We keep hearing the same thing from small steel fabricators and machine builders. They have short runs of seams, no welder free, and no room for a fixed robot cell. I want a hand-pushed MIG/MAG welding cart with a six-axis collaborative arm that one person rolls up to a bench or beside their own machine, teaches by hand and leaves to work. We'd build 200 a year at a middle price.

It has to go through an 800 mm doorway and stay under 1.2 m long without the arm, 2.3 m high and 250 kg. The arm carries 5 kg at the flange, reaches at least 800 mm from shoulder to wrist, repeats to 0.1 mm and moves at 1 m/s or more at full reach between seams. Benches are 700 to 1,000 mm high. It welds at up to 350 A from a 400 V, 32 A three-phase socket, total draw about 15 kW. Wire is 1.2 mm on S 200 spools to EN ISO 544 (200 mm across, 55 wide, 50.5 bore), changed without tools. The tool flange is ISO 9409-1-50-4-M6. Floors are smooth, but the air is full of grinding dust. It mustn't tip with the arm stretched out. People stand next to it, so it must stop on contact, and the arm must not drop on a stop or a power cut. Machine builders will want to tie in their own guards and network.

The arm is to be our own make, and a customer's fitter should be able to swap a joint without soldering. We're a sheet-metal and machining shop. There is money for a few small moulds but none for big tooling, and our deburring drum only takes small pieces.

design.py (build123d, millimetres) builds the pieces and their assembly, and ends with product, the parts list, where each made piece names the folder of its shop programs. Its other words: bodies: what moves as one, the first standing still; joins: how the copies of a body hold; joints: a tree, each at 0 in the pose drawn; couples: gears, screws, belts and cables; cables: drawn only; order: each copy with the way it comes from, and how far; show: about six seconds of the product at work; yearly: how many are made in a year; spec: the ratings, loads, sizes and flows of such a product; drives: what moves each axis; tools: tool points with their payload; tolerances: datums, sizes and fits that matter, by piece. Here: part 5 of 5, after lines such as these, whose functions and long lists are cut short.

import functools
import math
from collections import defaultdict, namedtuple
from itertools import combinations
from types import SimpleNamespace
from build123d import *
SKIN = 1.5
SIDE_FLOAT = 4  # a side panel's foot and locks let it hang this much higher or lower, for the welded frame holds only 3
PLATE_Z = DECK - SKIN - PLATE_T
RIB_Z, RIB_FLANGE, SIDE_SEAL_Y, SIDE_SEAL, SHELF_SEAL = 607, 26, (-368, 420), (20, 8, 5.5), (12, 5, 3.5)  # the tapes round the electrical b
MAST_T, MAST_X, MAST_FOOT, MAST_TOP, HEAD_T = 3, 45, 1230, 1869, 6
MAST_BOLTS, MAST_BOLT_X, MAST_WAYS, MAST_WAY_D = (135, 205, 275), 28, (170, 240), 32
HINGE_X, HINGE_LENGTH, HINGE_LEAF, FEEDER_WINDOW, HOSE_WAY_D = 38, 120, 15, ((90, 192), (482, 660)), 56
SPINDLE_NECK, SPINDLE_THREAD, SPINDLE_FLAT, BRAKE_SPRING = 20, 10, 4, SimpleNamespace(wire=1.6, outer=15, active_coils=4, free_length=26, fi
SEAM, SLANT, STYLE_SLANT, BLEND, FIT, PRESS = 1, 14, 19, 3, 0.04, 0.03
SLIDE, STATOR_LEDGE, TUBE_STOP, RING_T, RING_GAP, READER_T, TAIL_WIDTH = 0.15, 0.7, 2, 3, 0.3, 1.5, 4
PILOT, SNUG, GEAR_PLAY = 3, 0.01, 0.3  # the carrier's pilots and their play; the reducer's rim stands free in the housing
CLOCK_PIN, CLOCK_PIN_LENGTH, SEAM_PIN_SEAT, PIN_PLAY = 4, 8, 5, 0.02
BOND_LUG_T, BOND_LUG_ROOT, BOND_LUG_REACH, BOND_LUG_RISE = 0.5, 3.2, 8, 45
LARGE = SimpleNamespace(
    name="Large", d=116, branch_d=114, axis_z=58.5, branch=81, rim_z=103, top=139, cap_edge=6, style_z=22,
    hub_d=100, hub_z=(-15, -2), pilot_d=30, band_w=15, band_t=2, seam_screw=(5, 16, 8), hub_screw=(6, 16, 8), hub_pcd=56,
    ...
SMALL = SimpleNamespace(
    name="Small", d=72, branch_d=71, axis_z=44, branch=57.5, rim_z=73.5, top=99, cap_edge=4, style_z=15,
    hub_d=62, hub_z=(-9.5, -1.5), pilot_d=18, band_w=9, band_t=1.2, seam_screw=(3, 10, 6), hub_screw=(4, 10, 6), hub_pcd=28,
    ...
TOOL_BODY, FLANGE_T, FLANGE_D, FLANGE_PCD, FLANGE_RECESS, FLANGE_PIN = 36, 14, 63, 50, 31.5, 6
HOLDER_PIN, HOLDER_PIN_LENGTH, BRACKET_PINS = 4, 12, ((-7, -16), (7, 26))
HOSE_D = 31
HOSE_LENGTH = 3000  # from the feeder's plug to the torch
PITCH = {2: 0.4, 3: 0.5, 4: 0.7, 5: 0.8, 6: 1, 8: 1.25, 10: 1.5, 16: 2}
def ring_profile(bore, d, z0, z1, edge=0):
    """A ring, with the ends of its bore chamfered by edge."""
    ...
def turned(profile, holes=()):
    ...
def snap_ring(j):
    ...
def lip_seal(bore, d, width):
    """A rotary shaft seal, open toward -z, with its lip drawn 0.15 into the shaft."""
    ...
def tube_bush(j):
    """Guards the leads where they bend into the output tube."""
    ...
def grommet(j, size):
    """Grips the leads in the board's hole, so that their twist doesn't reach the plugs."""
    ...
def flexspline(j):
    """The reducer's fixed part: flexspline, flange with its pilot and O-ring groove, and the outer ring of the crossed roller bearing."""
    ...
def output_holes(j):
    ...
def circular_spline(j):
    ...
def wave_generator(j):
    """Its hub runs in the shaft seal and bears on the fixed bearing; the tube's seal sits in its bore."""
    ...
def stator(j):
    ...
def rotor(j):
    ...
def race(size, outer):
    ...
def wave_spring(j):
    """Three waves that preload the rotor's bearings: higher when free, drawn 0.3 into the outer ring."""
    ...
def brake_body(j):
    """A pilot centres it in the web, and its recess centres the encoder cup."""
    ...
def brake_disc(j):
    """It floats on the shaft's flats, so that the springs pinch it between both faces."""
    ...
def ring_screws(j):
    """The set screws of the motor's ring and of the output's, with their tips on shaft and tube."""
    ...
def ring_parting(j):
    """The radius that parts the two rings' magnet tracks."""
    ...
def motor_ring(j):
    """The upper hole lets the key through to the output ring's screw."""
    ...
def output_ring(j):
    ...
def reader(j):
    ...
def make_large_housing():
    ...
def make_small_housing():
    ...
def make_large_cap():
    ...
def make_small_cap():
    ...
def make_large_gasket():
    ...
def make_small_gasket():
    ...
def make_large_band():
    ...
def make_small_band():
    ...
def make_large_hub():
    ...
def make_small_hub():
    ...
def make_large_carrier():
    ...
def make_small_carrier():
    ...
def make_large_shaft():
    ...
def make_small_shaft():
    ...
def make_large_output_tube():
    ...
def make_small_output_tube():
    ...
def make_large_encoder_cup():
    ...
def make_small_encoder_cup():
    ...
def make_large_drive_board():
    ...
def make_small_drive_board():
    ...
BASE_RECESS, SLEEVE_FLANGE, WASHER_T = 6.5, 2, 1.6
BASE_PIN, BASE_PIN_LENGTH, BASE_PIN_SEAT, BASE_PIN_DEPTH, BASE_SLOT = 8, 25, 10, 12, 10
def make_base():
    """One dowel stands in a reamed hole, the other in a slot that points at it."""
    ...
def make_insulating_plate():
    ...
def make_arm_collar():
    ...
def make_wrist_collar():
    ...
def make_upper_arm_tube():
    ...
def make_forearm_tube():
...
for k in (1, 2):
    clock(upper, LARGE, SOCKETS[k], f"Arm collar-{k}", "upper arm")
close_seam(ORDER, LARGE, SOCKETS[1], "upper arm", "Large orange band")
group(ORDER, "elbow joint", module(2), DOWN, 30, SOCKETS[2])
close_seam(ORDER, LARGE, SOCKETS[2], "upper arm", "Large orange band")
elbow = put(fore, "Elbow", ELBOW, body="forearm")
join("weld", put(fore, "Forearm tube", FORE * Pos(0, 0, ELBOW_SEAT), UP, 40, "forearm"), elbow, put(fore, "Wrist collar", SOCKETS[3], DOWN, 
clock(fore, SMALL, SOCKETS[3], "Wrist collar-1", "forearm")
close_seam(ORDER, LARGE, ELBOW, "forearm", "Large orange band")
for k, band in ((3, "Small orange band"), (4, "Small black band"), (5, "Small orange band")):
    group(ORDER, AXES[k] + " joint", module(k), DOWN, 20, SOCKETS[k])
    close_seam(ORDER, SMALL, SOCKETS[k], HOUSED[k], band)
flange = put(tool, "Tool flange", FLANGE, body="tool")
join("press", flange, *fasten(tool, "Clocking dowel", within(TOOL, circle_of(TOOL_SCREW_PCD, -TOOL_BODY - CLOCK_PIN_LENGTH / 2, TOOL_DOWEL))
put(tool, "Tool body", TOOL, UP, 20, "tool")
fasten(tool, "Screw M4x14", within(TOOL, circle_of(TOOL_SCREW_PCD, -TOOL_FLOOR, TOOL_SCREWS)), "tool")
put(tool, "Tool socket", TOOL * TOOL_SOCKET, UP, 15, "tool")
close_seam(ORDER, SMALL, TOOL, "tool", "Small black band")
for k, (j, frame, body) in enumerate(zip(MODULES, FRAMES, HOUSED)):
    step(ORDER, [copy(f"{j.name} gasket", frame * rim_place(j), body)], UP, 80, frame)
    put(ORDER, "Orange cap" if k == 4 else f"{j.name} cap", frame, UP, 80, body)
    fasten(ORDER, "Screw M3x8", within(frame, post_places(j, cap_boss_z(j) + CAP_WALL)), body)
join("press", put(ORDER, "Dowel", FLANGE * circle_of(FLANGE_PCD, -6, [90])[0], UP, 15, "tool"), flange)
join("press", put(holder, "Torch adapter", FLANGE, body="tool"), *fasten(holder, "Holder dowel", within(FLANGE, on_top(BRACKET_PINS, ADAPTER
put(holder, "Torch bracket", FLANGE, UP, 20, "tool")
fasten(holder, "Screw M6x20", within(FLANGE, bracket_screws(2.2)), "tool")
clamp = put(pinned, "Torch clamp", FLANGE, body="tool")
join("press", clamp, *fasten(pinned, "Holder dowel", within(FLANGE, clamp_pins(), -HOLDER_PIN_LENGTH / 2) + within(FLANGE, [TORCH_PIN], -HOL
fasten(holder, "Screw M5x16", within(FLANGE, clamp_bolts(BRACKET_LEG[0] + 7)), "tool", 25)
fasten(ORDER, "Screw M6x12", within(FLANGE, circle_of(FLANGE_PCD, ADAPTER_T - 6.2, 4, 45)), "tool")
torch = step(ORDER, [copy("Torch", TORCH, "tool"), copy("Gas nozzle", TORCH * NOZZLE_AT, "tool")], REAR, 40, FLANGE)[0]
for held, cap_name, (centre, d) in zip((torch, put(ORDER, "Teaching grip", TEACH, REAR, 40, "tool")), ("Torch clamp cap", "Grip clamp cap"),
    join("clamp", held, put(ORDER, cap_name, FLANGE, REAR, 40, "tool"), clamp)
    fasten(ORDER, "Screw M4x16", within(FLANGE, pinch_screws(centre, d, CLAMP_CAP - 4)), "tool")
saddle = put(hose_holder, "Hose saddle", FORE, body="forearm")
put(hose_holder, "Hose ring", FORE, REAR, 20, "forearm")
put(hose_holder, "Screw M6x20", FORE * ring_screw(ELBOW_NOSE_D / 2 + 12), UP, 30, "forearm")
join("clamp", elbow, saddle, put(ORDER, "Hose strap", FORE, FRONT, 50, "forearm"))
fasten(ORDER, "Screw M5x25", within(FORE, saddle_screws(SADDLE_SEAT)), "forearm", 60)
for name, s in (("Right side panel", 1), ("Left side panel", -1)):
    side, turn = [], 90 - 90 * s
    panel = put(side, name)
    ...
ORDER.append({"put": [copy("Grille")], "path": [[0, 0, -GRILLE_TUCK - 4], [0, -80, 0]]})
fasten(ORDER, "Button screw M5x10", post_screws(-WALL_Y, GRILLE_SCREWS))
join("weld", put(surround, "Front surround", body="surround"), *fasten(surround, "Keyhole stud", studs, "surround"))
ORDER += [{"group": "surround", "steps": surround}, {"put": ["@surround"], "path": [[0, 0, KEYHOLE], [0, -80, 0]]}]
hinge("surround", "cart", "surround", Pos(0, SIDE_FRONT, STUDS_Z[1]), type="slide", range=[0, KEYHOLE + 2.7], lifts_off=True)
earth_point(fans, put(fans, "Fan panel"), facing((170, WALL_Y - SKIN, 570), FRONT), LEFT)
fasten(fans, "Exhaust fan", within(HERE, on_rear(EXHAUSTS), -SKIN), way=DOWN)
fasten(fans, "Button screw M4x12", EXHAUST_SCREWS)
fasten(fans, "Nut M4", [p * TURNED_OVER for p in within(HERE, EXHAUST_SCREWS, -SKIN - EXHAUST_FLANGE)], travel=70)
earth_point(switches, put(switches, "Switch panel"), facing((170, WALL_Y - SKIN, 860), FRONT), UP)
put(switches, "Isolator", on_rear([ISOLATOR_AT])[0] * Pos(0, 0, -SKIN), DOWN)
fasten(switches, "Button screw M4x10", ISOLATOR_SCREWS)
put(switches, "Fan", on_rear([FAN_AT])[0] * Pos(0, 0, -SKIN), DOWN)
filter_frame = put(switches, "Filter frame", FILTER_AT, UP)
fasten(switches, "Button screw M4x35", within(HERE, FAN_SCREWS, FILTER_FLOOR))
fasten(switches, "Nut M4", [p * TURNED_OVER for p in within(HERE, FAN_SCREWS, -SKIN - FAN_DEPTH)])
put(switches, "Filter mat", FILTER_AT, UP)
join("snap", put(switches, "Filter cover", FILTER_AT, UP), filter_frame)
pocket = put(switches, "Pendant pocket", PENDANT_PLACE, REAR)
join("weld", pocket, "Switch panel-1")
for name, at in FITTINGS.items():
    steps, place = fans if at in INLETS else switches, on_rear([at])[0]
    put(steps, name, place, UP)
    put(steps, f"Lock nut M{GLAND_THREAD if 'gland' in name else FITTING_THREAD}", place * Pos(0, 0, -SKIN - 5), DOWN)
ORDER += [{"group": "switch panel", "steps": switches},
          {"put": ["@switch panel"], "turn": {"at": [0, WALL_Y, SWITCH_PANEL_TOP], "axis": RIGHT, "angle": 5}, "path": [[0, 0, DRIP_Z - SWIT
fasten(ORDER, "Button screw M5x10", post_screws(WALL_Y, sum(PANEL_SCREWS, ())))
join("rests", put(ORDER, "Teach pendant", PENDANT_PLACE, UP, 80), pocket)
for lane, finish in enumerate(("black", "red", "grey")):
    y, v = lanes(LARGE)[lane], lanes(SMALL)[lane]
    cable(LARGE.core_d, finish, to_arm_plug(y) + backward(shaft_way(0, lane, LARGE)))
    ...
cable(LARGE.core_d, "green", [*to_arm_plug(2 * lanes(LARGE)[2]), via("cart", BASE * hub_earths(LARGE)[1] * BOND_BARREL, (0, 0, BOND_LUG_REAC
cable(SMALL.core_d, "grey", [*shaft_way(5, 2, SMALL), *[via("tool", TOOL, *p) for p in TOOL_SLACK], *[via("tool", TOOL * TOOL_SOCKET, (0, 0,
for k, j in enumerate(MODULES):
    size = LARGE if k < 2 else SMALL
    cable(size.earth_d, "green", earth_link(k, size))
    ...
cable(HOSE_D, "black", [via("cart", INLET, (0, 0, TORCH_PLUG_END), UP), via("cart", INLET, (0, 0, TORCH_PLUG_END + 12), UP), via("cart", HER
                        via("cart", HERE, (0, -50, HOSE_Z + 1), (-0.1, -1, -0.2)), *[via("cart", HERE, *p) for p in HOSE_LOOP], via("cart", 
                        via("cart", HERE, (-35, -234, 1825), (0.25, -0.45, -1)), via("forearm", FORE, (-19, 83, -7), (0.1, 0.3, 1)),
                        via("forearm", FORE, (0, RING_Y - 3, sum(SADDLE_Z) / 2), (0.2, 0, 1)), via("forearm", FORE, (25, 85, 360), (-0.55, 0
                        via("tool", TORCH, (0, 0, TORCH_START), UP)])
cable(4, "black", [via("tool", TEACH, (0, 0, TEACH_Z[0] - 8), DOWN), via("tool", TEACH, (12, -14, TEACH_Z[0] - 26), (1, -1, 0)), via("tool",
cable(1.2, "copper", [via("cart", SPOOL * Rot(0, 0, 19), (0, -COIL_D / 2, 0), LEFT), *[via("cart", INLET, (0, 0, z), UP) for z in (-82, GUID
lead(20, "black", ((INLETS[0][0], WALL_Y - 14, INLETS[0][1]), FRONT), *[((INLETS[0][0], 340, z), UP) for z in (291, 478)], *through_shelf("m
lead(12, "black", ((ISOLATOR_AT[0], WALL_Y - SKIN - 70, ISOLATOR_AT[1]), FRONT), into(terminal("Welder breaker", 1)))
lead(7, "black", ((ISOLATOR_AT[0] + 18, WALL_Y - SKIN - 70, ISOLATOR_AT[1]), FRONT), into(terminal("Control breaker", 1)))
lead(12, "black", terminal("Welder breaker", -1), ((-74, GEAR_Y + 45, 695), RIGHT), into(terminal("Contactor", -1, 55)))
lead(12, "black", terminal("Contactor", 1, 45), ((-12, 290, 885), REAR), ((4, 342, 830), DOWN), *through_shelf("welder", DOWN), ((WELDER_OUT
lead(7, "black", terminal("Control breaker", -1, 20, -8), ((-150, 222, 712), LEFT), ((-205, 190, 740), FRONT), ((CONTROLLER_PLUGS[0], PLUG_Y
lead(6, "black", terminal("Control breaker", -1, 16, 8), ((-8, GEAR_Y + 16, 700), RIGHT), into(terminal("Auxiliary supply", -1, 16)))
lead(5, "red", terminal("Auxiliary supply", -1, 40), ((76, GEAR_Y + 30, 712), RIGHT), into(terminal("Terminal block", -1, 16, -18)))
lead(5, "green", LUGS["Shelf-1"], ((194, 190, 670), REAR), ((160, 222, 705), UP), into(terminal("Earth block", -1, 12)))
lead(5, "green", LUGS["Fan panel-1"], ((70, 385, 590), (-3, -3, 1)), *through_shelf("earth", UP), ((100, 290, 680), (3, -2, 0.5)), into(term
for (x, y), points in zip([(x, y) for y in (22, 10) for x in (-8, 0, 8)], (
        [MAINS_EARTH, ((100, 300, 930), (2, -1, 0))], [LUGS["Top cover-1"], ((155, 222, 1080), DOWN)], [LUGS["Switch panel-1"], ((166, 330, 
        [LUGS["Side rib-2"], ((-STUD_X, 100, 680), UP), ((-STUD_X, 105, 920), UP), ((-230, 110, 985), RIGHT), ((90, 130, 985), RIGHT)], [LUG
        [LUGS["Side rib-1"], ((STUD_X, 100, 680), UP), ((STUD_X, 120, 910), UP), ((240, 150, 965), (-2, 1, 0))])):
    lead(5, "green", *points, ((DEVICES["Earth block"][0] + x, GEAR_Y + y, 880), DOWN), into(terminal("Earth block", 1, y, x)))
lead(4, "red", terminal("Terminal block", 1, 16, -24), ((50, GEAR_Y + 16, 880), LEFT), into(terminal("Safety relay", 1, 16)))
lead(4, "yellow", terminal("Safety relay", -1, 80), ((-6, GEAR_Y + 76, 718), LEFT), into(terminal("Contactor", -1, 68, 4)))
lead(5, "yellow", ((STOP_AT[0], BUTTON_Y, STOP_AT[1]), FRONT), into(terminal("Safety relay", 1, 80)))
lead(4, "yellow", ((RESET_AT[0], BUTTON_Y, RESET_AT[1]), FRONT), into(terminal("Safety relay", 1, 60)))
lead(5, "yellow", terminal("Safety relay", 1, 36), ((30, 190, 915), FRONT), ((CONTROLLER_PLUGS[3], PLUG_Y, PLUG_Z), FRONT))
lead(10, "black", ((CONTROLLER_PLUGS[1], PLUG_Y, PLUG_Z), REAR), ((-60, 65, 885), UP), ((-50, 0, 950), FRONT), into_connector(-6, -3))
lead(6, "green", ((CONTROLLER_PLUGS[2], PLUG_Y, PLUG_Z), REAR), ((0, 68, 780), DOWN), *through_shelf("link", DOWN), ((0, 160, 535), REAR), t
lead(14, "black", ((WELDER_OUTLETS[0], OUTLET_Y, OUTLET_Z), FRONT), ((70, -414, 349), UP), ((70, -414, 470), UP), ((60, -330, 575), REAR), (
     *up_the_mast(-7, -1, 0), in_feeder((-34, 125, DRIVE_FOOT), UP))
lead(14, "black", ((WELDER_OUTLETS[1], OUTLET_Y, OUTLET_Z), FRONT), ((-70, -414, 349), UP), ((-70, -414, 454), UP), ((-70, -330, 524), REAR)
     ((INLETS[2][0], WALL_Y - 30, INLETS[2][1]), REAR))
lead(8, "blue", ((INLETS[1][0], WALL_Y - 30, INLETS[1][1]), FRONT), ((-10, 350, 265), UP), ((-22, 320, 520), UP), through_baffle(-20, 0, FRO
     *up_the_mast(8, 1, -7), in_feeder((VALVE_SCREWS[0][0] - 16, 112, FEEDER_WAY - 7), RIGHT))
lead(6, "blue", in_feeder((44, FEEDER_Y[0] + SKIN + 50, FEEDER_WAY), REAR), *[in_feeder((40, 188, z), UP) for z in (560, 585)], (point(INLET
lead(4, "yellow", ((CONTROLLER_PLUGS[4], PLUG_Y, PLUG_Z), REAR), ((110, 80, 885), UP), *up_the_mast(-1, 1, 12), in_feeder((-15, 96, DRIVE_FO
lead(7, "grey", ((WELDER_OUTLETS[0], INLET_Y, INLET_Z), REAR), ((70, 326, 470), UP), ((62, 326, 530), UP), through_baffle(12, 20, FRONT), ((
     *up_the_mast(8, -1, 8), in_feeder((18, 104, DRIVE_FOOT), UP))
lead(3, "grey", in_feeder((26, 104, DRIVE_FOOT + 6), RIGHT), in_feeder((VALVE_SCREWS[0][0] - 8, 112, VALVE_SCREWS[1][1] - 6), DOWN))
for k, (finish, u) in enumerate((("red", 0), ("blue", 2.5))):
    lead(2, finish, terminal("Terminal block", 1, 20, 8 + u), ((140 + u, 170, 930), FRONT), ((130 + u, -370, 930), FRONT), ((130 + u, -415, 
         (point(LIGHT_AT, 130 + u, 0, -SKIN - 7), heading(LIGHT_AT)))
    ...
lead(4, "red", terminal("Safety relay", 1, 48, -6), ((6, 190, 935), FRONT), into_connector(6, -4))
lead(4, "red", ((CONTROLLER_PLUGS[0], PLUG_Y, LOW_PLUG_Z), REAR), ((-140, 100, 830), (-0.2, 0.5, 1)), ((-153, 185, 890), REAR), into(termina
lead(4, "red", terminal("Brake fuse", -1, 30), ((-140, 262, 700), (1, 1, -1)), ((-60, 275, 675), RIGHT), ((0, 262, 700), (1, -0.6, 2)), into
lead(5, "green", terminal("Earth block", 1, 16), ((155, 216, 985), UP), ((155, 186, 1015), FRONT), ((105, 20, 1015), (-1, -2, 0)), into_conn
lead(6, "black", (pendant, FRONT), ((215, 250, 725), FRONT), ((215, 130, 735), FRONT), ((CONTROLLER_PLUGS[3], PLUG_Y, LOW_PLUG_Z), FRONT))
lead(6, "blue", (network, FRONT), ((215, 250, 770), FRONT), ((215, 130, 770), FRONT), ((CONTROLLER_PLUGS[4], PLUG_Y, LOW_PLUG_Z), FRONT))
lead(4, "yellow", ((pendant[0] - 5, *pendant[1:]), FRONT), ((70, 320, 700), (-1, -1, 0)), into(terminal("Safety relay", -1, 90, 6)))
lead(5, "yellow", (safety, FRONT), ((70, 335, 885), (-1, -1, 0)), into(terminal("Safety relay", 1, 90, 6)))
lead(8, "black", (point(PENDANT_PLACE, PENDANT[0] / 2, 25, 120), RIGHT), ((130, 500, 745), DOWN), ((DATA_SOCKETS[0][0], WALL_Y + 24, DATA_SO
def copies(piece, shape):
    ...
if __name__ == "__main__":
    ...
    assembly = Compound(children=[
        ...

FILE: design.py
        *copies("Switchgear plate", make_switchgear_plate()),  # Switchgear plate
        *copies("DIN rail", make_din_rail()),  # DIN rail
        *copies("Brake fuse", rail_device("Brake fuse")),  # Brake fuse
        *copies("Welder breaker", rail_device("Welder breaker")),  # Welder breaker
        *copies("Control breaker", rail_device("Control breaker")),  # Control breaker
        *copies("Contactor", rail_device("Contactor")),  # Contactor
        *copies("Safety relay", rail_device("Safety relay")),  # Safety relay
        *copies("Auxiliary supply", rail_device("Auxiliary supply")),  # Auxiliary supply
        *copies("Terminal block", rail_device("Terminal block")),  # Terminal block
        *copies("Earth block", rail_device("Earth block")),  # Earth block
        *copies("Arm connector", make_arm_connector()),  # Arm connector
        *copies("Arm plug", make_arm_plug()),  # Arm plug
        *copies("Screw M4x10", cap_screw(4, 10)),  # Screw M4x10
        *copies("Front panel", make_front_panel()),  # Front panel
        *copies("Light bar", make_light_bar()),  # Light bar
        *copies("LED strip", make_led_strip()),  # LED strip
        *copies("Top cover", make_top_cover()),  # Top cover
        *copies("Cover skirt", make_cover_skirt()),  # Cover skirt
        *copies("Shoulder screw", shoulder_screw(2)),  # Shoulder screw
        *copies("Long shoulder screw", shoulder_screw(2 + 2 * SIDE_FLOAT)),  # Long shoulder screw
        *copies("Handle bar", make_handle_bar()),  # Handle bar
        *copies("Right handle arm", make_right_handle_arm()),  # Right handle arm
        *copies("Left handle arm", make_left_handle_arm()),  # Left handle arm
        *copies("Right side panel", make_right_side_panel()),  # Right side panel
        *copies("Side front end", make_side_front_end()),  # Side front end
        *copies("Side rear end", make_side_rear_end()),  # Side rear end
        *copies("Side knee", make_side_knee()),  # Side knee

        *copies("Side rib", make_side_rib()),  # Side rib
        *copies("Side seal", foam_tape(SIDE_SEAL, SIDE_SEAL_Y[1] - SIDE_SEAL_Y[0])),  # Side seal
        *copies("Left side panel", make_left_side_panel()),  # Left side panel
        *copies("Grille", make_grille()),  # Grille
        *copies("Front surround", make_front_surround()),  # Front surround
        *copies("Keyhole stud", make_keyhole_stud()),  # Keyhole stud
        *copies("Plinth plate", make_plinth_plate()),  # Plinth plate
        *copies("Mast front", make_mast_front()),  # Mast front
        *copies("Mast side", make_mast_side()),  # Mast side
        *copies("Mast back", make_mast_back()),  # Mast back
        *copies("Plinth pillar", make_plinth_pillar()),  # Plinth pillar
        *copies("Plinth skirt", make_plinth_skirt()),  # Plinth skirt
        *copies("Mast gusset", make_mast_gusset()),  # Mast gusset
        *copies("Head plate", make_head_plate()),  # Head plate
        *copies("Head cheek", make_head_cheek()),  # Head cheek
        *copies("Hose bridge", make_hose_bridge()),  # Hose bridge
        *copies("Feeder bracket", make_feeder_bracket()),  # Feeder bracket
        *copies("Spool arm", make_spool_arm()),  # Spool arm
        *copies("Spindle boss", make_spindle_boss()),  # Spindle boss
        *copies("Brake boss", make_brake_boss()),  # Brake boss
        *copies("Spool cradle", make_spool_cradle()),  # Spool cradle
        *copies("Lamp base", make_lamp_base()),  # Lamp base
        *copies("Lamp lens", make_lamp_lens()),  # Lamp lens
        *copies("Lamp cap", make_lamp_cap()),  # Lamp cap
        *copies("Edge trim", make_edge_trim()),  # Edge trim
        *copies("Hose retractor", make_hose_retractor()),  # Hose retractor
        *copies("Hose hanger", make_hose_hanger()),  # Hose hanger
        *copies("Mast bush", bush(FEEDER_WAY_D, MAST_T)),  # Mast bush
        *copies("Screw M10x80", cap_screw(10, 80)),  # Screw M10x80
        *copies("Deck bush", bush(MAST_WAY_D, MAST_FOOT - PLATE_Z, barb=False)),  # Deck bush
        *copies("Feeder case", make_feeder_case()),  # Feeder case
        *copies("Clinch nut M3", clinch_nut(3, 6.3, 1.5)),  # Clinch nut M3
        *copies("Wire drive", make_wire_drive()),  # Wire drive
        *copies("Gas valve", make_gas_valve()),  # Gas valve
        *copies("Screw M3x8", cap_screw(3, 8)),  # Screw M3x8
        *copies("Screw M3x12", cap_screw(3, 12)),  # Screw M3x12
        *copies("Wire inlet", make_wire_inlet()),  # Wire inlet
        *copies("Hose bush", bush(HOSE_WAY_D, SKIN)),  # Hose bush
        *copies("Torch plug", make_torch_plug()),  # Torch plug
        *copies("Feeder cover", make_feeder_cover()),  # Feeder cover
        *copies("Button screw M3x6", button_screw(3, 6)),  # Button screw M3x6
        *copies("Feeder hatch", make_feeder_hatch()),  # Feeder hatch
        *copies("Hinge leaf", hinge_half(False)),  # Hinge leaf
        *copies("Hinge flap", hinge_half(True)),  # Hinge flap
        *copies("Latch body", make_latch_body()),  # Latch body
        *copies("Hatch knob", make_hatch_knob()),  # Hatch knob
        *copies("Latch cam", make_latch_cam()),  # Latch cam
        *copies("Spool hub", make_spool_hub()),  # Spool hub
        *copies("Wire reel", make_wire_reel()),  # Wire reel
        *copies("Wire coil", make_wire_coil()),  # Wire coil
        *copies("Spool disc", make_spool_disc()),  # Spool disc
        *copies("Drag washer", make_drag_washer()),  # Drag washer
        *copies("Spindle", make_spindle()),  # Spindle
        *copies("Brake spring", make_brake_spring()),  # Brake spring
        *copies("Hand nut", make_hand_nut()),  # Hand nut
        *copies("Ceramic dowel", dowel(BASE_PIN, BASE_PIN_LENGTH)),  # Ceramic dowel
        *copies("Insulating plate", make_insulating_plate()),  # Insulating plate
        *copies("Base", make_base()),  # Base
        *copies("Insulating sleeve", make_sleeve()),  # Insulating sleeve
        *copies("Washer M8", turned(ring_profile(8.4, 16, 0, WASHER_T))),  # Washer M8
        *copies("Screw M8x35", cap_screw(8, 35)),  # Screw M8x35
        *copies("Large housing", make_large_housing()),  # Large housing
        *copies("Large stator", stator(LARGE)),  # Large stator
        *copies("Large wave spring", wave_spring(LARGE)),  # Large wave spring
        *copies("Large shaft", make_large_shaft()),  # Large shaft
        *copies("Large rotor", rotor(LARGE)),  # Large rotor
        *copies("Large inner ring", race(LARGE.bearing, False)),  # Large inner ring
        *copies("Large outer ring", race(LARGE.bearing, True)),  # Large outer ring
        *copies("Large carrier", make_large_carrier()),  # Large carrier
        *copies("Large snap ring", snap_ring(LARGE)),  # Large snap ring
        *copies("Large shaft seal", lip_seal(*LARGE.seal)),  # Large shaft seal
        *copies("Large flexspline", flexspline(LARGE)),  # Large flexspline
        *copies("Large circular spline", circular_spline(LARGE)),  # Large circular spline
        *copies("Large wave generator", wave_generator(LARGE)),  # Large wave generator
        *copies("Large tube seal", lip_seal(*LARGE.tube_seal)),  # Large tube seal
        *copies("Screw M5x35", cap_screw(5, 35)),  # Screw M5x35
        *copies("Large hub", make_large_hub()),  # Large hub
        *copies("Large output tube", make_large_output_tube()),  # Large output tube
        *copies("Large tube bush", tube_bush(LARGE)),  # Large tube bush
        *copies("Screw M6x16", cap_screw(6, 16)),  # Screw M6x16
        *copies("Large brake", brake_body(LARGE)),  # Large brake
        *copies("Large brake disc", brake_disc(LARGE)),  # Large brake disc
        *copies("Large motor encoder ring", motor_ring(LARGE)),  # Large motor encoder ring
        *copies("Large output encoder ring", output_ring(LARGE)),  # Large output encoder ring
        *copies("Set screw M2x3", set_screw(2, 3)),  # Set screw M2x3
        *copies("Large encoder reader", reader(LARGE)),  # Large encoder reader
        *copies("Large encoder cup", make_large_encoder_cup()),  # Large encoder cup
        *copies("Large tail inner ring", race((*LARGE.tail, TAIL_WIDTH), False)),  # Large tail inner ring
        *copies("Large tail outer ring", race((*LARGE.tail, TAIL_WIDTH), True)),  # Large tail outer ring
        *copies("Screw M3x30", cap_screw(3, 30)),  # Screw M3x30
        *copies("Spacer M3x35", spacer(35)),  # Spacer M3x35
        *copies("Large drive board", make_large_drive_board()),  # Large drive board
        *copies("Spacer M3x10", spacer(10)),  # Spacer M3x10
        *copies("Trunk grommet", grommet(LARGE, LARGE)),  # Trunk grommet
        *copies("Elbow grommet", grommet(LARGE, SMALL)),  # Elbow grommet
        *copies("Wrist grommet", grommet(SMALL, SMALL)),  # Wrist grommet
        *copies("Large flange O-ring", o_ring(*LARGE.flange_ring)),  # Large flange O-ring
        *copies("Large hub O-ring", o_ring(*LARGE.hub_ring)),  # Large hub O-ring
        *copies("Small flange O-ring", o_ring(*SMALL.flange_ring)),  # Small flange O-ring
        *copies("Small hub O-ring", o_ring(*SMALL.hub_ring)),  # Small hub O-ring
        *copies("Clocking dowel", dowel(CLOCK_PIN, CLOCK_PIN_LENGTH)),  # Clocking dowel
        *copies("Bond lug", make_bond_lug()),  # Bond lug
        *copies("Washer M3", turned(ring_profile(3.2, 7, 0, BOND_LUG_T))),  # Washer M3
        *copies("Large gasket", make_large_gasket()),  # Large gasket
        *copies("Large cap", make_large_cap()),  # Large cap
        *copies("Countersunk screw M5x16", sunk_screw(5, 16)),  # Countersunk screw M5x16
        *copies("Large orange band", make_large_band()),  # Large orange band
        *copies("Large black band", make_large_band()),  # Large black band
        *copies("Upper arm tube", make_upper_arm_tube()),  # Upper arm tube
        *copies("Arm collar", make_arm_collar()),  # Arm collar
        *copies("Elbow", make_elbow()),  # Elbow
        *copies("Forearm tube", make_forearm_tube()),  # Forearm tube
        *copies("Wrist collar", make_wrist_collar()),  # Wrist collar
        *copies("Small housing", make_small_housing()),  # Small housing
        *copies("Small stator", stator(SMALL)),  # Small stator
        *copies("Small wave spring", wave_spring(SMALL)),  # Small wave spring
        *copies("Small shaft", make_small_shaft()),  # Small shaft
        *copies("Small rotor", rotor(SMALL)),  # Small rotor
        *copies("Small inner ring", race(SMALL.bearing, False)),  # Small inner ring
        *copies("Small outer ring", race(SMALL.bearing, True)),  # Small outer ring
        *copies("Small carrier", make_small_carrier()),  # Small carrier
        *copies("Small snap ring", snap_ring(SMALL)),  # Small snap ring
        *copies("Small shaft seal", lip_seal(*SMALL.seal)),  # Small shaft seal
        *copies("Small flexspline", flexspline(SMALL)),  # Small flexspline
        *copies("Small circular spline", circular_spline(SMALL)),  # Small circular spline
        *copies("Small wave generator", wave_generator(SMALL)),  # Small wave generator
        *copies("Small tube seal", lip_seal(*SMALL.tube_seal)),  # Small tube seal
        *copies("Screw M3x20", cap_screw(3, 20)),  # Screw M3x20
        *copies("Small hub", make_small_hub()),  # Small hub
        *copies("Small output tube", make_small_output_tube()),  # Small output tube
        *copies("Small tube bush", tube_bush(SMALL)),  # Small tube bush
        *copies("Small brake", brake_body(SMALL)),  # Small brake
        *copies("Small brake disc", brake_disc(SMALL)),  # Small brake disc
        *copies("Small motor encoder ring", motor_ring(SMALL)),  # Small motor encoder ring
        *copies("Small output encoder ring", output_ring(SMALL)),  # Small output encoder ring
        *copies("Small encoder reader", reader(SMALL)),  # Small encoder reader
        *copies("Small encoder cup", make_small_encoder_cup()),  # Small encoder cup
        *copies("Small tail inner ring", race((*SMALL.tail, TAIL_WIDTH), False)),  # Small tail inner ring
        *copies("Small tail outer ring", race((*SMALL.tail, TAIL_WIDTH), True)),  # Small tail outer ring
        *copies("Spacer M3x28", spacer(28)),  # Spacer M3x28
        *copies("Small drive board", make_small_drive_board()),  # Small drive board
        *copies("Spacer M3x8", spacer(8)),  # Spacer M3x8
        *copies("Small gasket", make_small_gasket()),  # Small gasket
        *copies("Small cap", make_small_cap()),  # Small cap
        *copies("Countersunk screw M3x10", sunk_screw(3, 10)),  # Countersunk screw M3x10
        *copies("Small orange band", make_small_band()),  # Small orange band
        *copies("Orange cap", make_small_cap()),  # Orange cap
        *copies("Small black band", make_small_band()),  # Small black band
        *copies("Tool body", make_tool_body()),  # Tool body
        *copies("Tool flange", make_tool_flange()),  # Tool flange
        *copies("Screw M4x14", cap_screw(4, 14)),  # Screw M4x14
        *copies("Tool socket", make_tool_socket()),  # Tool socket
        *copies("Dowel", dowel(FLANGE_PIN, 10)),  # Dowel
        *copies("Torch adapter", make_torch_adapter()),  # Torch adapter
        *copies("Holder dowel", dowel(HOLDER_PIN, HOLDER_PIN_LENGTH)),  # Holder dowel
        *copies("Torch bracket", make_torch_bracket()),  # Torch bracket
        *copies("Screw M6x20", cap_screw(6, 20)),  # Screw M6x20
        *copies("Torch clamp", make_torch_clamp()),  # Torch clamp
        *copies("Screw M5x16", cap_screw(5, 16)),  # Screw M5x16
        *copies("Torch", make_torch()),  # Torch
        *copies("Gas nozzle", make_gas_nozzle()),  # Gas nozzle
        *copies("Teaching grip", make_teaching_grip()),  # Teaching grip
        *copies("Torch clamp cap", make_torch_clamp_cap()),  # Torch clamp cap
        *copies("Screw M4x16", cap_screw(4, 16)),  # Screw M4x16
        *copies("Grip clamp cap", make_grip_clamp_cap()),  # Grip clamp cap
        *copies("Hose saddle", make_hose_saddle()),  # Hose saddle
        *copies("Hose ring", make_hose_ring()),  # Hose ring
        *copies("Hose strap", make_hose_strap()),  # Hose strap
        *copies("Screw M5x25", cap_screw(5, 25)),  # Screw M5x25
        *copies("Fan panel", make_fan_panel()),  # Fan panel
        *copies("Exhaust fan", make_exhaust_fan()),  # Exhaust fan
        *copies("Button screw M4x12", button_screw(4, 12)),  # Button screw M4x12
        *copies("Fan", make_fan()),  # Fan
        *copies("Filter frame", make_filter_frame()),  # Filter frame
        *copies("Filter mat", make_filter_mat()),  # Filter mat
        *copies("Filter cover", make_filter_cover()),  # Filter cover
        *copies("Button screw M4x35", button_screw(4, 35)),  # Button screw M4x35
        *copies("Nut M4", nut(4)),  # Nut M4
        *copies("Switch panel", make_switch_panel()),  # Switch panel
        *copies("Isolator", make_isolator()),  # Isolator
        *copies("Button screw M4x10", button_screw(4, 10)),  # Button screw M4x10
        *copies("Pendant pocket", make_pendant_pocket()),  # Pendant pocket
        *copies("Teach pendant", make_pendant()),  # Teach pendant
        *copies("Mains gland", panel_fitting([(20, 0), (20, 26), (14, 34)], 20.5, 14, GLAND_THREAD)),  # Mains gland
        *copies("Lock nut M32", nut(32)),  # Lock nut M32
        *copies("Lock nut M22", nut(22)),  # Lock nut M22
        *copies("Gas inlet", panel_fitting([(14, 0), (14, 6), (7, 6), (7, 26)], 6)),  # Gas inlet
        *copies("Work lead socket", panel_fitting([(19, 0), (17, 14)])),  # Work lead socket
        *copies("Stop button", panel_fitting([(15, 0), (15, 10), (9, 10), (9, 18), (20, 18), (19, 26), (8, 30)], 0, 45)),  # Stop button
        *copies("Reset button", panel_fitting([(14.5, 0), (14.5, 8), (11, 8), (11, 10)], 0, 45)),  # Reset button
        *copies("Pendant socket", panel_fitting([(14, 0), (14, 4), (11, 4), (11, 24)])),  # Pendant socket
        *copies("Network socket", panel_fitting([(14, 0), (14, 12), (12, 14)])),  # Network socket
        *copies("Safety socket", panel_fitting([(14, 0), (14, 12), (12, 14)])),  # Safety socket
    ])

DARK, SILVER, ORANGE, BLACK, BRIGHT = "#5b5b61 paint", "#c4c4ca paint", "#e8742c paint", "#2c2c2f paint", "aluminium"
STEEL, SHEET, ALLOY, CASTING = "mild steel S235", "steel DC01", "aluminium 6061-T6", "aluminium A356"


def made(name, material, finish, folder=None):
    return {name: {"folder": (folder or name).lower().replace(" ", "_"), "material": material, "finish": finish}}


def bought(name, what, grams, finish="steel", material="steel", **more):
    return {name: {"bought": what, "grams": grams, "finish": finish, "material": material, **more}}


def thread(d, z0, z1, male=True, pitch=None):
    return {"male": male, "d": d, "pitch": pitch or PITCH[d], "from": [0, 0, z0], "to": [0, 0, z1]}


def threads_of(holes):
    return [{"male": False, "d": h.d, "pitch": PITCH[h.d], "from": point(h.at), "to": point(h.at, 0, 0, -h.tap)} for h in holes]


def ring_thread(j, k, r):
    place = ring_screws(j)[k]
    return {"male": False, "d": 2, "pitch": PITCH[2], "from": [-r, 0, point(place)[2]], "to": point(place, 0, 0, -3)}


PIECES = {}
for names, material, finish in (
        (("Floor", "Corner pad", "Front post", "Rear post", "Sill rail", "Shelf rail", "Top rail", "Deck bearer", "Arm plate", "Connector plate", "Mast plate", "Shelf", "Lock lug", "Foot bar", "Bar spacer"), STEEL, DARK),
        (("Plinth plate", "Plinth pillar", "Plinth skirt", "Mast front", "Mast side", "Mast back", "Mast gusset", "Head plate", "Head cheek", "Hose bridge", "Feeder bracket", "Spool arm", "Spindle boss", "Brake boss", "Spool cradle"), STEEL, DARK),
        (("Top cover", "Cover skirt", "Front panel", "Grille", "Fan panel", "Switch panel", "Pendant pocket", "Air baffle", "Feeder cover", "Feeder hatch", "Switchgear plate"), SHEET, DARK),
        (("Feeder case",), SHEET, BLACK),
        (("Right side panel", "Left side panel", "Side front end", "Side rear end", "Side knee", "Side rib", "Front surround"), SHEET, SILVER),
        (("Right handle arm", "Left handle arm"), ALLOY, SILVER),
        (("Handle bar", "Base", "Tool body", "Torch adapter", "Hose strap"), ALLOY, BLACK),
        (("Tool flange", "Torch bracket", "Torch clamp", "Torch clamp cap", "Grip clamp cap", "Hose saddle"), ALLOY, BRIGHT),
        (("Arm collar", "Wrist collar", "Upper arm tube", "Forearm tube"), ALLOY, ORANGE),
        (("Large housing", "Small housing", "Elbow"), CASTING, ORANGE),
        (("Large hub", "Small hub", "Large carrier", "Small carrier", "Large encoder cup", "Small encoder cup"), ALLOY, BRIGHT),
        (("Large output tube", "Small output tube"), "stainless steel 420", "stainless steel"),
        (("Latch cam",), "stainless steel 304", "stainless steel"),
        (("Brake spring",), "spring steel", "steel"),
        (("Large shaft", "Small shaft"), "alloy steel 42CrMo4", "steel"),
        (("Large cap", "Small cap"), "PC-ABS", "#333336 plastic"),
        (("Large gasket", "Small gasket"), "foam", "black foam"),
        (("Large drive board", "Small drive board"), "FR4", "green"),
        (("Light bar",), "acrylic", "#8fe8ff plastic"),
        (("Insulating plate",), "phenolic laminate", "black plastic"),
        (("Spool hub", "Spool disc"), "PC-ABS", "#5b5b61 plastic"),
        (("Drag washer",), "felt", "grey felt"),
        (("Spindle",), "stainless steel 303", "stainless steel")):
    for name in names:
        PIECES |= made(name, material, finish)
PIECES |= made("Orange cap", "PC-ABS", "#e8742c plastic", "Small cap")
for j in (LARGE, SMALL):
    PIECES |= made(f"{j.name} black band", "rubber NBR", "black rubber", f"{j.name} band") | made(f"{j.name} orange band", "rubber NBR", "#e8742c rubber", f"{j.name} band")

for j, motor, reducer, brake, bearing, grams in (
        (LARGE, "frameless motor 85x13, 48 V 450 W, 1.4 N m", f"strain wave reducer size 25, {LARGE.ratio}:1, with crossed roller bearing and lip seal", "spring-applied brake 48 V 8 W, 2 N m", 6805, (300, 150, 760, 400, 190, 300, 50, 9)),
        (SMALL, "frameless motor 50x08, 48 V 150 W, 0.3 N m", f"strain wave reducer size 17, {SMALL.ratio}:1, with crossed roller bearing and lip seal", "spring-applied brake 48 V 4 W, 0.4 N m", 6803, (75, 30, 230, 70, 70, 80, 15, 3))):
    n, encoder, tail = j.name, f"dual absolute magnetic encoder {j.ring_d} mm, 19 bit, 5 V", f"thin ball bearing {bearing - 102} ZZ, {j.tail[0]}x{j.tail[1]}x{TAIL_WIDTH}"
    PIECES |= (bought(f"{n} stator", motor, grams[0], "copper") | bought(f"{n} rotor", motor, grams[1])
               | bought(f"{n} flexspline", reducer, grams[2]) | bought(f"{n} circular spline", reducer, grams[3], threads=threads_of(output_holes(j))) | bought(f"{n} wave generator", reducer, grams[4])
               | bought(f"{n} brake", brake, grams[5], "blackened steel") | bought(f"{n} brake disc", brake, grams[6])
               | bought(f"{n} motor encoder ring", encoder, j.ring_d // 2, threads=[ring_thread(j, 0, j.ring_d / 2)]) | bought(f"{n} output encoder ring", encoder, grams[7], threads=[ring_thread(j, 1, ring_parting(j) - 0.3)])
               | bought(f"{n} encoder reader", encoder, j.ring_d // 10, "green", "FR4")
               | bought(f"{n} snap ring", f"snap ring SB {j.bearing[1]} for bores, {j.snap_ring[0]} thick", 2.8 if j is LARGE else 1.2, material="spring steel", flexible=True)
               | bought(f"{n} shaft seal", "rotary shaft seal {}x{}x{}, FKM".format(*j.seal), 2, "black rubber", "rubber FKM") | bought(f"{n} tube seal", "rotary shaft seal {}x{}x{}, FKM".format(*j.tube_seal), 1, "black rubber", "rubber FKM")
               | bought(f"{n} tail inner ring", tail, j.tail[0] / 8) | bought(f"{n} tail outer ring", tail, j.tail[1] / 10)
               | bought(f"{n} wave spring", f"wave spring washer for bearing {bearing}, free height {j.spring_free}", 0.8 if j is LARGE else 0.3, material="spring steel", flexible=True)
               | bought(f"{n} tube bush", f"nylon cable bush {j.tube[0] - 2 * j.tube[1]:g} mm", 0.5, "white plastic", "PA6")
               | {f"{n} {place} O-ring": {"bought": "ORING {}x{}".format(*ring)} for place, ring in (("flange", j.flange_ring), ("hub", j.hub_ring))}
               | {f"{n} {ring} ring": {"bought": f"BEARING {bearing}"} for ring in ("inner", "outer")})

CASTER, LAMP, TORCH_UNIT = "swivel caster 62 mm, 150 kg", "signal lamp 66 mm, red, 24 V 3 W", f"robot MIG torch 350 A, air-cooled, 35 degree neck, insulated body with shock sensor, {HOSE_LENGTH / 1000:g} m hose package"
RETRACTOR = f"spring hose retractor 15 N, 1.5 m of steel cord, with swivelling hanger for a {HOSE_D} mm hose"
FOOT, WIRE, HINGE = "levelling foot M16, 80 mm pad with rubber sole", "spool S 200 of coppered welding wire 1.2 mm, 5 kg", "weld-on hinge 120 x 30"
LATCH, M22 = "captive quarter-turn wing latch 12 mm, snap-in, with friction brake", [thread(FITTING_THREAD, 0, -12, pitch=1.5)]
for piece in (
        bought("Caster plate", CASTER, 250), bought("Caster fork", CASTER, 300, "aluminium"), bought("Caster wheel", CASTER, 110, "black plastic", "PA6"),
        bought("Levelling foot", FOOT, 450, "stainless steel", threads=[thread(16, FOOT_HEXAGON[1], FOOT_TOP)]), bought("Foot sole", FOOT, 14, "black rubber", "rubber NBR"),
        bought("Welder", "inverter MIG welding source 400 V 14 kW, 350 A", 36000, "dark grey paint",
               threads=[{"male": False, "d": PLUG_PIN, "pitch": PLUG_CAM, "from": point(p), "to": point(p, 0, 0, -18)} for p in WELDER_SOCKETS]),
        bought("Welding plug", "twist-lock welding cable plug 35-50, 400 A", 110, "black plastic", "brass", threads=[thread(PLUG_PIN, 0, -15, pitch=PLUG_CAM)]),
        bought("Controller", "robot controller 230 V with 48 V 1500 W arm supply, fused 30 A, 0 V earthed, 20 ms hold-up and mains-fail signal, two-channel stop input, safety-rated limits on speed, joint angles and the wrists' total turn, two 40 A DC contactors, brake chopper 53 V with a 2.7 ohm 100 W resistor", 14000, "dark grey paint"),
        bought("Teach pendant", "teach pendant 10 inch with stop button and enabling switch, 24 V", 1300, "black plastic", "PC-ABS"),
        bought("DIN rail", "top-hat rail 35 x 7.5", 110, "zinc steel"),
        bought("Brake fuse", "fuse terminal with a quick 1 A fuse for 48 V DC, with rail clip", 18, "grey plastic", "PA6"),
        bought("Welder breaker", "circuit breaker 3-pole 400 V 32 A with rail clip", 350, "white plastic", "PA6"),
        bought("Control breaker", "circuit breaker 2-pole 230 V 10 A with rail clip", 230, "white plastic", "PA6"),
        bought("Contactor", "contactor 400 V 32 A, coil 24 V, with rail clip", 420, "grey plastic", "PA6"),
        bought("Safety relay", "two-channel safety relay 24 V, two instant and two delayed contacts (0.5 s), with rail clip", 190, "yellow plastic", "PA6"),
        bought("Auxiliary supply", "power supply 230 V to 24 V 240 W with rail clip", 900, "grey paint"),
        bought("Terminal block", "terminal block 10-way 24 V, five returns and five plus ways with a slow 3.15 A fuse each, with rail clip", 160, "grey plastic", "PA6"),
        bought("Earth block", "earth terminal block 12-way, 6 mm2, with rail clip", 70, "green plastic", "PA6"),
        bought("Fan", "fan 120 x 25 mm, 24 V 5 W", 180, "black plastic", "PBT"),
        bought("Filter frame", "frame of a 120 mm fan filter", 25, "black plastic", "PA6"), bought("Filter cover", "snap-on cover of a 120 mm fan filter", 15, "black plastic", "PA6"),
        bought("Filter mat", "filter mat 120 mm, class G3, flame-retardant", 4, "grey foam", "foam"),
        *[bought(f"{end} shelf seal", "self-adhesive EPDM foam tape {} x {}".format(*SHELF_SEAL), 4, "black foam", "foam") for end in ("Front", "Rear")],
        bought("Side seal", "self-adhesive EPDM foam tape {} x {}, with a sliding skin".format(*SIDE_SEAL), 18, "black foam", "foam"),
        *[bought(name, f"split sealing cable entry {d} mm for {len(leads)} leads", d * d // 200, "black rubber", "rubber EPDM") for name, (_, d, leads) in ENTRIES.items()],
        bought("Exhaust fan", "fan 180 x 60 mm, 24 V 40 W, 500 m3/h", 850, "black plastic", "PBT"),
        bought("Isolator", "lockable isolator switch 4-pole 400 V 40 A", 260, "red plastic", "PA6", threads=threads_of(isolator_holes())),
        bought("Mains gland", "cable gland M32x1.5 for cable 5G6, 18 to 25 mm", 45, "black plastic", "PA6", threads=[thread(GLAND_THREAD, 0, -12, pitch=1.5)]),
        *[bought(f"{name} socket", what + ", M22x1.5", 35, "black plastic", "PA6", threads=M22) for name, what in (("Pendant", "pendant socket 19-pole"), ("Network", "RJ45 panel socket"), ("Safety", "socket 8-pole for outside stops and guards, with bridging plug"))],
        bought("Gas inlet", "bulkhead gas coupling M22x1.5", 80, "brass", "brass", threads=M22),
        bought("Work lead socket", "insulated welding socket 35-50, 400 A", 110, "black plastic", "brass", threads=M22),
        bought("Stop button", "emergency stop button 22 mm, two break contacts, 24 V", 60, "red plastic", "PA6", threads=M22),
        bought("Reset button", "push button 22 mm, 24 V", 35, "blue plastic", "PA6", threads=M22),
        *[bought(f"Lock nut M{d}", f"lock nut M{d}x1.5", d // 2, "brass", "brass", threads=[thread(d, 0, 5, False, 1.5)]) for d in (FITTING_THREAD, GLAND_THREAD)],
        bought("Arm connector", "keyed circular flange socket, 48 V 40 A with leading earth contact, brake feed and CAN", 60, "black plastic", "PA6", threads=[thread(CONNECTOR_THREAD, *CONNECTOR_NOSE, pitch=1.5)]),
        bought("Arm plug", "keyed circular cable plug with union nut and cable clamp, 48 V 40 A with earth, brake feed and CAN", 70, "black plastic", "PA6", threads=[thread(CONNECTOR_THREAD, *CONNECTOR_NOSE, False, 1.5)]),
        bought("LED strip", "LED strip 24 V 3 W, blue", 20, "white plastic", "PC"),
        bought("Lamp base", LAMP, 110, "chrome", "aluminium"), bought("Lamp lens", LAMP, 80, "#f01428 plastic", "PC"), bought("Lamp cap", LAMP, 30, "chrome", "aluminium"),
        bought("Wire drive", "four-roll wire drive 24 V 60 W on a closed insulating base, with central torch socket", 2200, "black plastic",
               threads=[{"male": False, "d": GUIDE_D, "pitch": 1, "from": point(WIRE_LINE, 0, 0, GUIDE_THREAD[0]), "to": point(WIRE_LINE, 0, 0, GUIDE_THREAD[1] + 2)},
                        {"male": True, "d": TORCH_SOCKET_D, "pitch": 2, "from": point(WIRE_LINE, 0, 0, TORCH_SOCKET_Z[1]), "to": point(WIRE_LINE, 0, 0, TORCH_SOCKET_Z[2])}]),
        bought("Torch plug", "central torch plug with union nut M33x2", 160, "black plastic", "brass", threads=[thread(TORCH_SOCKET_D, *TORCH_SOCKET_Z[1:], False, 2)]),
        bought("Gas valve", "solenoid gas valve 24 V 5 W", 150, "brass", "brass"),
        bought("Wire inlet", "wire inlet guide M14x1", 30, "#333336 plastic", "PA6-GF30", threads=[thread(GUIDE_D, *GUIDE_THREAD, pitch=1)]),
        bought("Edge trim", "edge trim with steel clip core, for 3 mm sheet", 5, "black plastic", "PVC"),
        bought("Hinge leaf", HINGE, 45, DARK, STEEL), bought("Hinge flap", HINGE, 22, DARK, STEEL),
        bought("Latch body", LATCH, 2, "black plastic", "PA6"), bought("Hatch knob", LATCH, 9, "black plastic", "zinc", threads=threads_of(knob_holes())),
        bought("Wire reel", WIRE, 250, "black plastic", "PS"), bought("Wire coil", WIRE, 5000, "copper"),
        bought("Shoulder screw", "shoulder screw M5x2, DIN 923", 3, "zinc steel", threads=[thread(5, 0, -7)]),
        bought("Long shoulder screw", f"shoulder screw M5x{2 + 2 * SIDE_FLOAT}, DIN 923", 5, "zinc steel", threads=[thread(5, 0, -7)]),
        bought("Ceramic dowel", f"insulating dowel pin {BASE_PIN} m6 x {BASE_PIN_LENGTH}, zirconia", 7, "white plastic", "zirconia"),
        *[bought(f"{name} grommet", f"split cable grommet {j.board_hole} mm for four leads to {size.core_d}", 0.8, "black rubber", "rubber EPDM") for name, j, size in (("Trunk", LARGE, LARGE), ("Elbow", LARGE, SMALL), ("Wrist", SMALL, SMALL))],
        bought("Bond lug", "ring terminal for 1.5 to 4 mm2, M3, bent 45 degrees", 0.6, "brass", "copper"),
        bought("Torch", TORCH_UNIT, 1050, "chrome", "brass"), bought("Gas nozzle", TORCH_UNIT, 80, "chrome", "copper"),
        bought("Teaching grip", "teaching grip with enabling switch and three buttons, 24 V", 140, "aluminium", "aluminium"),
        bought("Tool socket", "CAN socket M8, 3-pole, with 120 ohm terminator and a keyed plug at its back", 8, "blackened steel", "brass", threads=[thread(8, 0, -9)]),
        bought("Hose ring", "sliding-ball hose holder 40 mm", 90, "chrome", "aluminium", threads=threads_of(ring_holes())),
        bought("Hose retractor", RETRACTOR, 260, DARK, "aluminium", threads=threads_of(retractor_holes())), bought("Hose hanger", RETRACTOR, 12, "black plastic", "PA6"),
        bought("Insulating sleeve", "insulating bolt sleeve M8, glass epoxy", 2, "black plastic", "epoxy"),
        bought("Earth stud", "welded earth stud M5x12, flange 13 mm", 3, material=STEEL, threads=[thread(5, 1, 12)]), bought("Keyhole stud", "headed weld stud 5 mm, head 11 mm", 2, material=STEEL),
        bought("Earth lug", "ring terminal for 6 mm2, M5", 2, "brass", "copper"), bought("Serrated washer", "serrated lock washer M5, DIN 6798", 0.5, material="spring steel"),
        bought("Rivet nut", "rivet nut M5, flush head", 2, "zinc steel", threads=[thread(5, 0, -11, False)]),
        *[bought(f"{place} bush", f"nylon cable bush {d} mm", d // 8, "black plastic", "PA6") for place, d in (("Baffle", SHELF_WAY_D), ("Deck", MAST_WAY_D), ("Mast", FEEDER_WAY_D), ("Hose", HOSE_WAY_D))],
        *[bought(f"Spacer M3x{n}", f"hexagon spacer M3x{n}, male-female", n // 5, "brass", "brass", threads=[thread(3, 0, -6), thread(3, n, n - spacer_bore(n), False)]) for j in (LARGE, SMALL) for n in (j.post, j.post_upper)]):
    PIECES |= piece
PIECES |= {"Lock nut M16": {"bought": "ISO4032 M16"}, "Dowel": {"bought": "ISO2338 6x10"}, "Holder dowel": {"bought": f"ISO2338 {HOLDER_PIN}x{HOLDER_PIN_LENGTH}"}, "Hand nut": {"bought": f"DIN466 M{SPINDLE_THREAD}"},
           "Clocking dowel": {"bought": f"ISO2338 {CLOCK_PIN}x{CLOCK_PIN_LENGTH}"}}
PIECES["Spindle"]["threads"] = [thread(SPINDLE_THREAD, SPINDLE_TIP, SPINDLE_TIP + SPINDLE_SCREW)]

for name in PLACES:
    kind, _, size = name.rpartition(" ")
    if standard := {"Screw": "ISO4762", "Button screw": "ISO7380", "Countersunk screw": "ISO10642", "Set screw": "ISO4026", "Washer": "ISO7089", "Clinch nut": "CLINCH", "Nut": "ISO4032"}.get(kind):
        PIECES[name] = {"bought": f"{standard} {size}"}
PIECES["Screw M8x35"]["finish"] = "zinc steel"

# The fits that centre a wave generator, those of the seams, and the tool flange's recess to ISO 9409-1.
TOLERANCES = {"Base": {"features": [{"at": [0, 0, sum(LARGE.hub_z) / 2], "d": LARGE.hub_d, "size": "H7"}]},
              "Tool flange": {"features": [{"at": [0, 0, -3], "d": FLANGE_RECESS, "size": "H7"}]}}
for j in (LARGE, SMALL):
    nose, tail, seat = [0, 0, j.flange_z[1] - 1], [0, 0, j.carrier_top + PILOT / 2], [0, 0, j.front_z + j.bearing[2] / 2]
    TOLERANCES |= {
        f"{j.name} carrier": {"features": [{"at": nose, "d": j.gear_pilot - SNUG, "size": "h6", "position": 0.02}, {"at": tail, "d": j.stator_d + FIT - SNUG, "size": "h6", "position": 0.02},
                                           {"at": seat, "d": j.bearing[1], "size": "H7", "position": 0.02}]},
        f"{j.name} housing": {"features": [{"at": tail, "d": j.stator_d + FIT, "size": "H6", "position": 0.02}]},
        f"{j.name} hub": {"features": [{"at": [0, 0, sum(j.hub_z) / 2], "d": j.hub_d - FIT, "size": "h7"}]}}

WELD = [((-5, 24, -55, -35, 17, -43, 0), 1.2), ((-1, 1, -47, -45, 23, -54, 0), 0.6), ((25, 0, -57, -55, 38, -63, -120), 0.9), ((47, -7, -57, -58, 50, -67, -240), 0.9),
        ((62, -16, -45, -56, 56, -61, -360), 0.9), ((66, 8, -60, -50, 57, -53, -360), 0.6), ((0, 0, 0, 0, 0, 0, -360), 1.4)]

product = {
    "name": "Mobile MIG welding cart with a six-axis collaborative robot arm",
    "yearly": 200,
    "pieces": PIECES,
    "bodies": BODIES,
    "joins": JOINS,
    "joints": JOINTS,
    "couples": COUPLES,
    "drives": DRIVES,
    "tools": [{"on": flange, "at": point(FLANGE), "payload_kg": 5}],
    "cables": CABLES,
    "order": ORDER,
    "tolerances": TOLERANCES,
    "show": [{"move": dict(zip((*AXES, "spool"), angles)), "seconds": seconds, "steady": k in (2, 3, 4)} for k, (angles, seconds) in enumerate(WELD)],
    "spec": {"grams": 205000, "volts": 400, "watts": 15000},
}
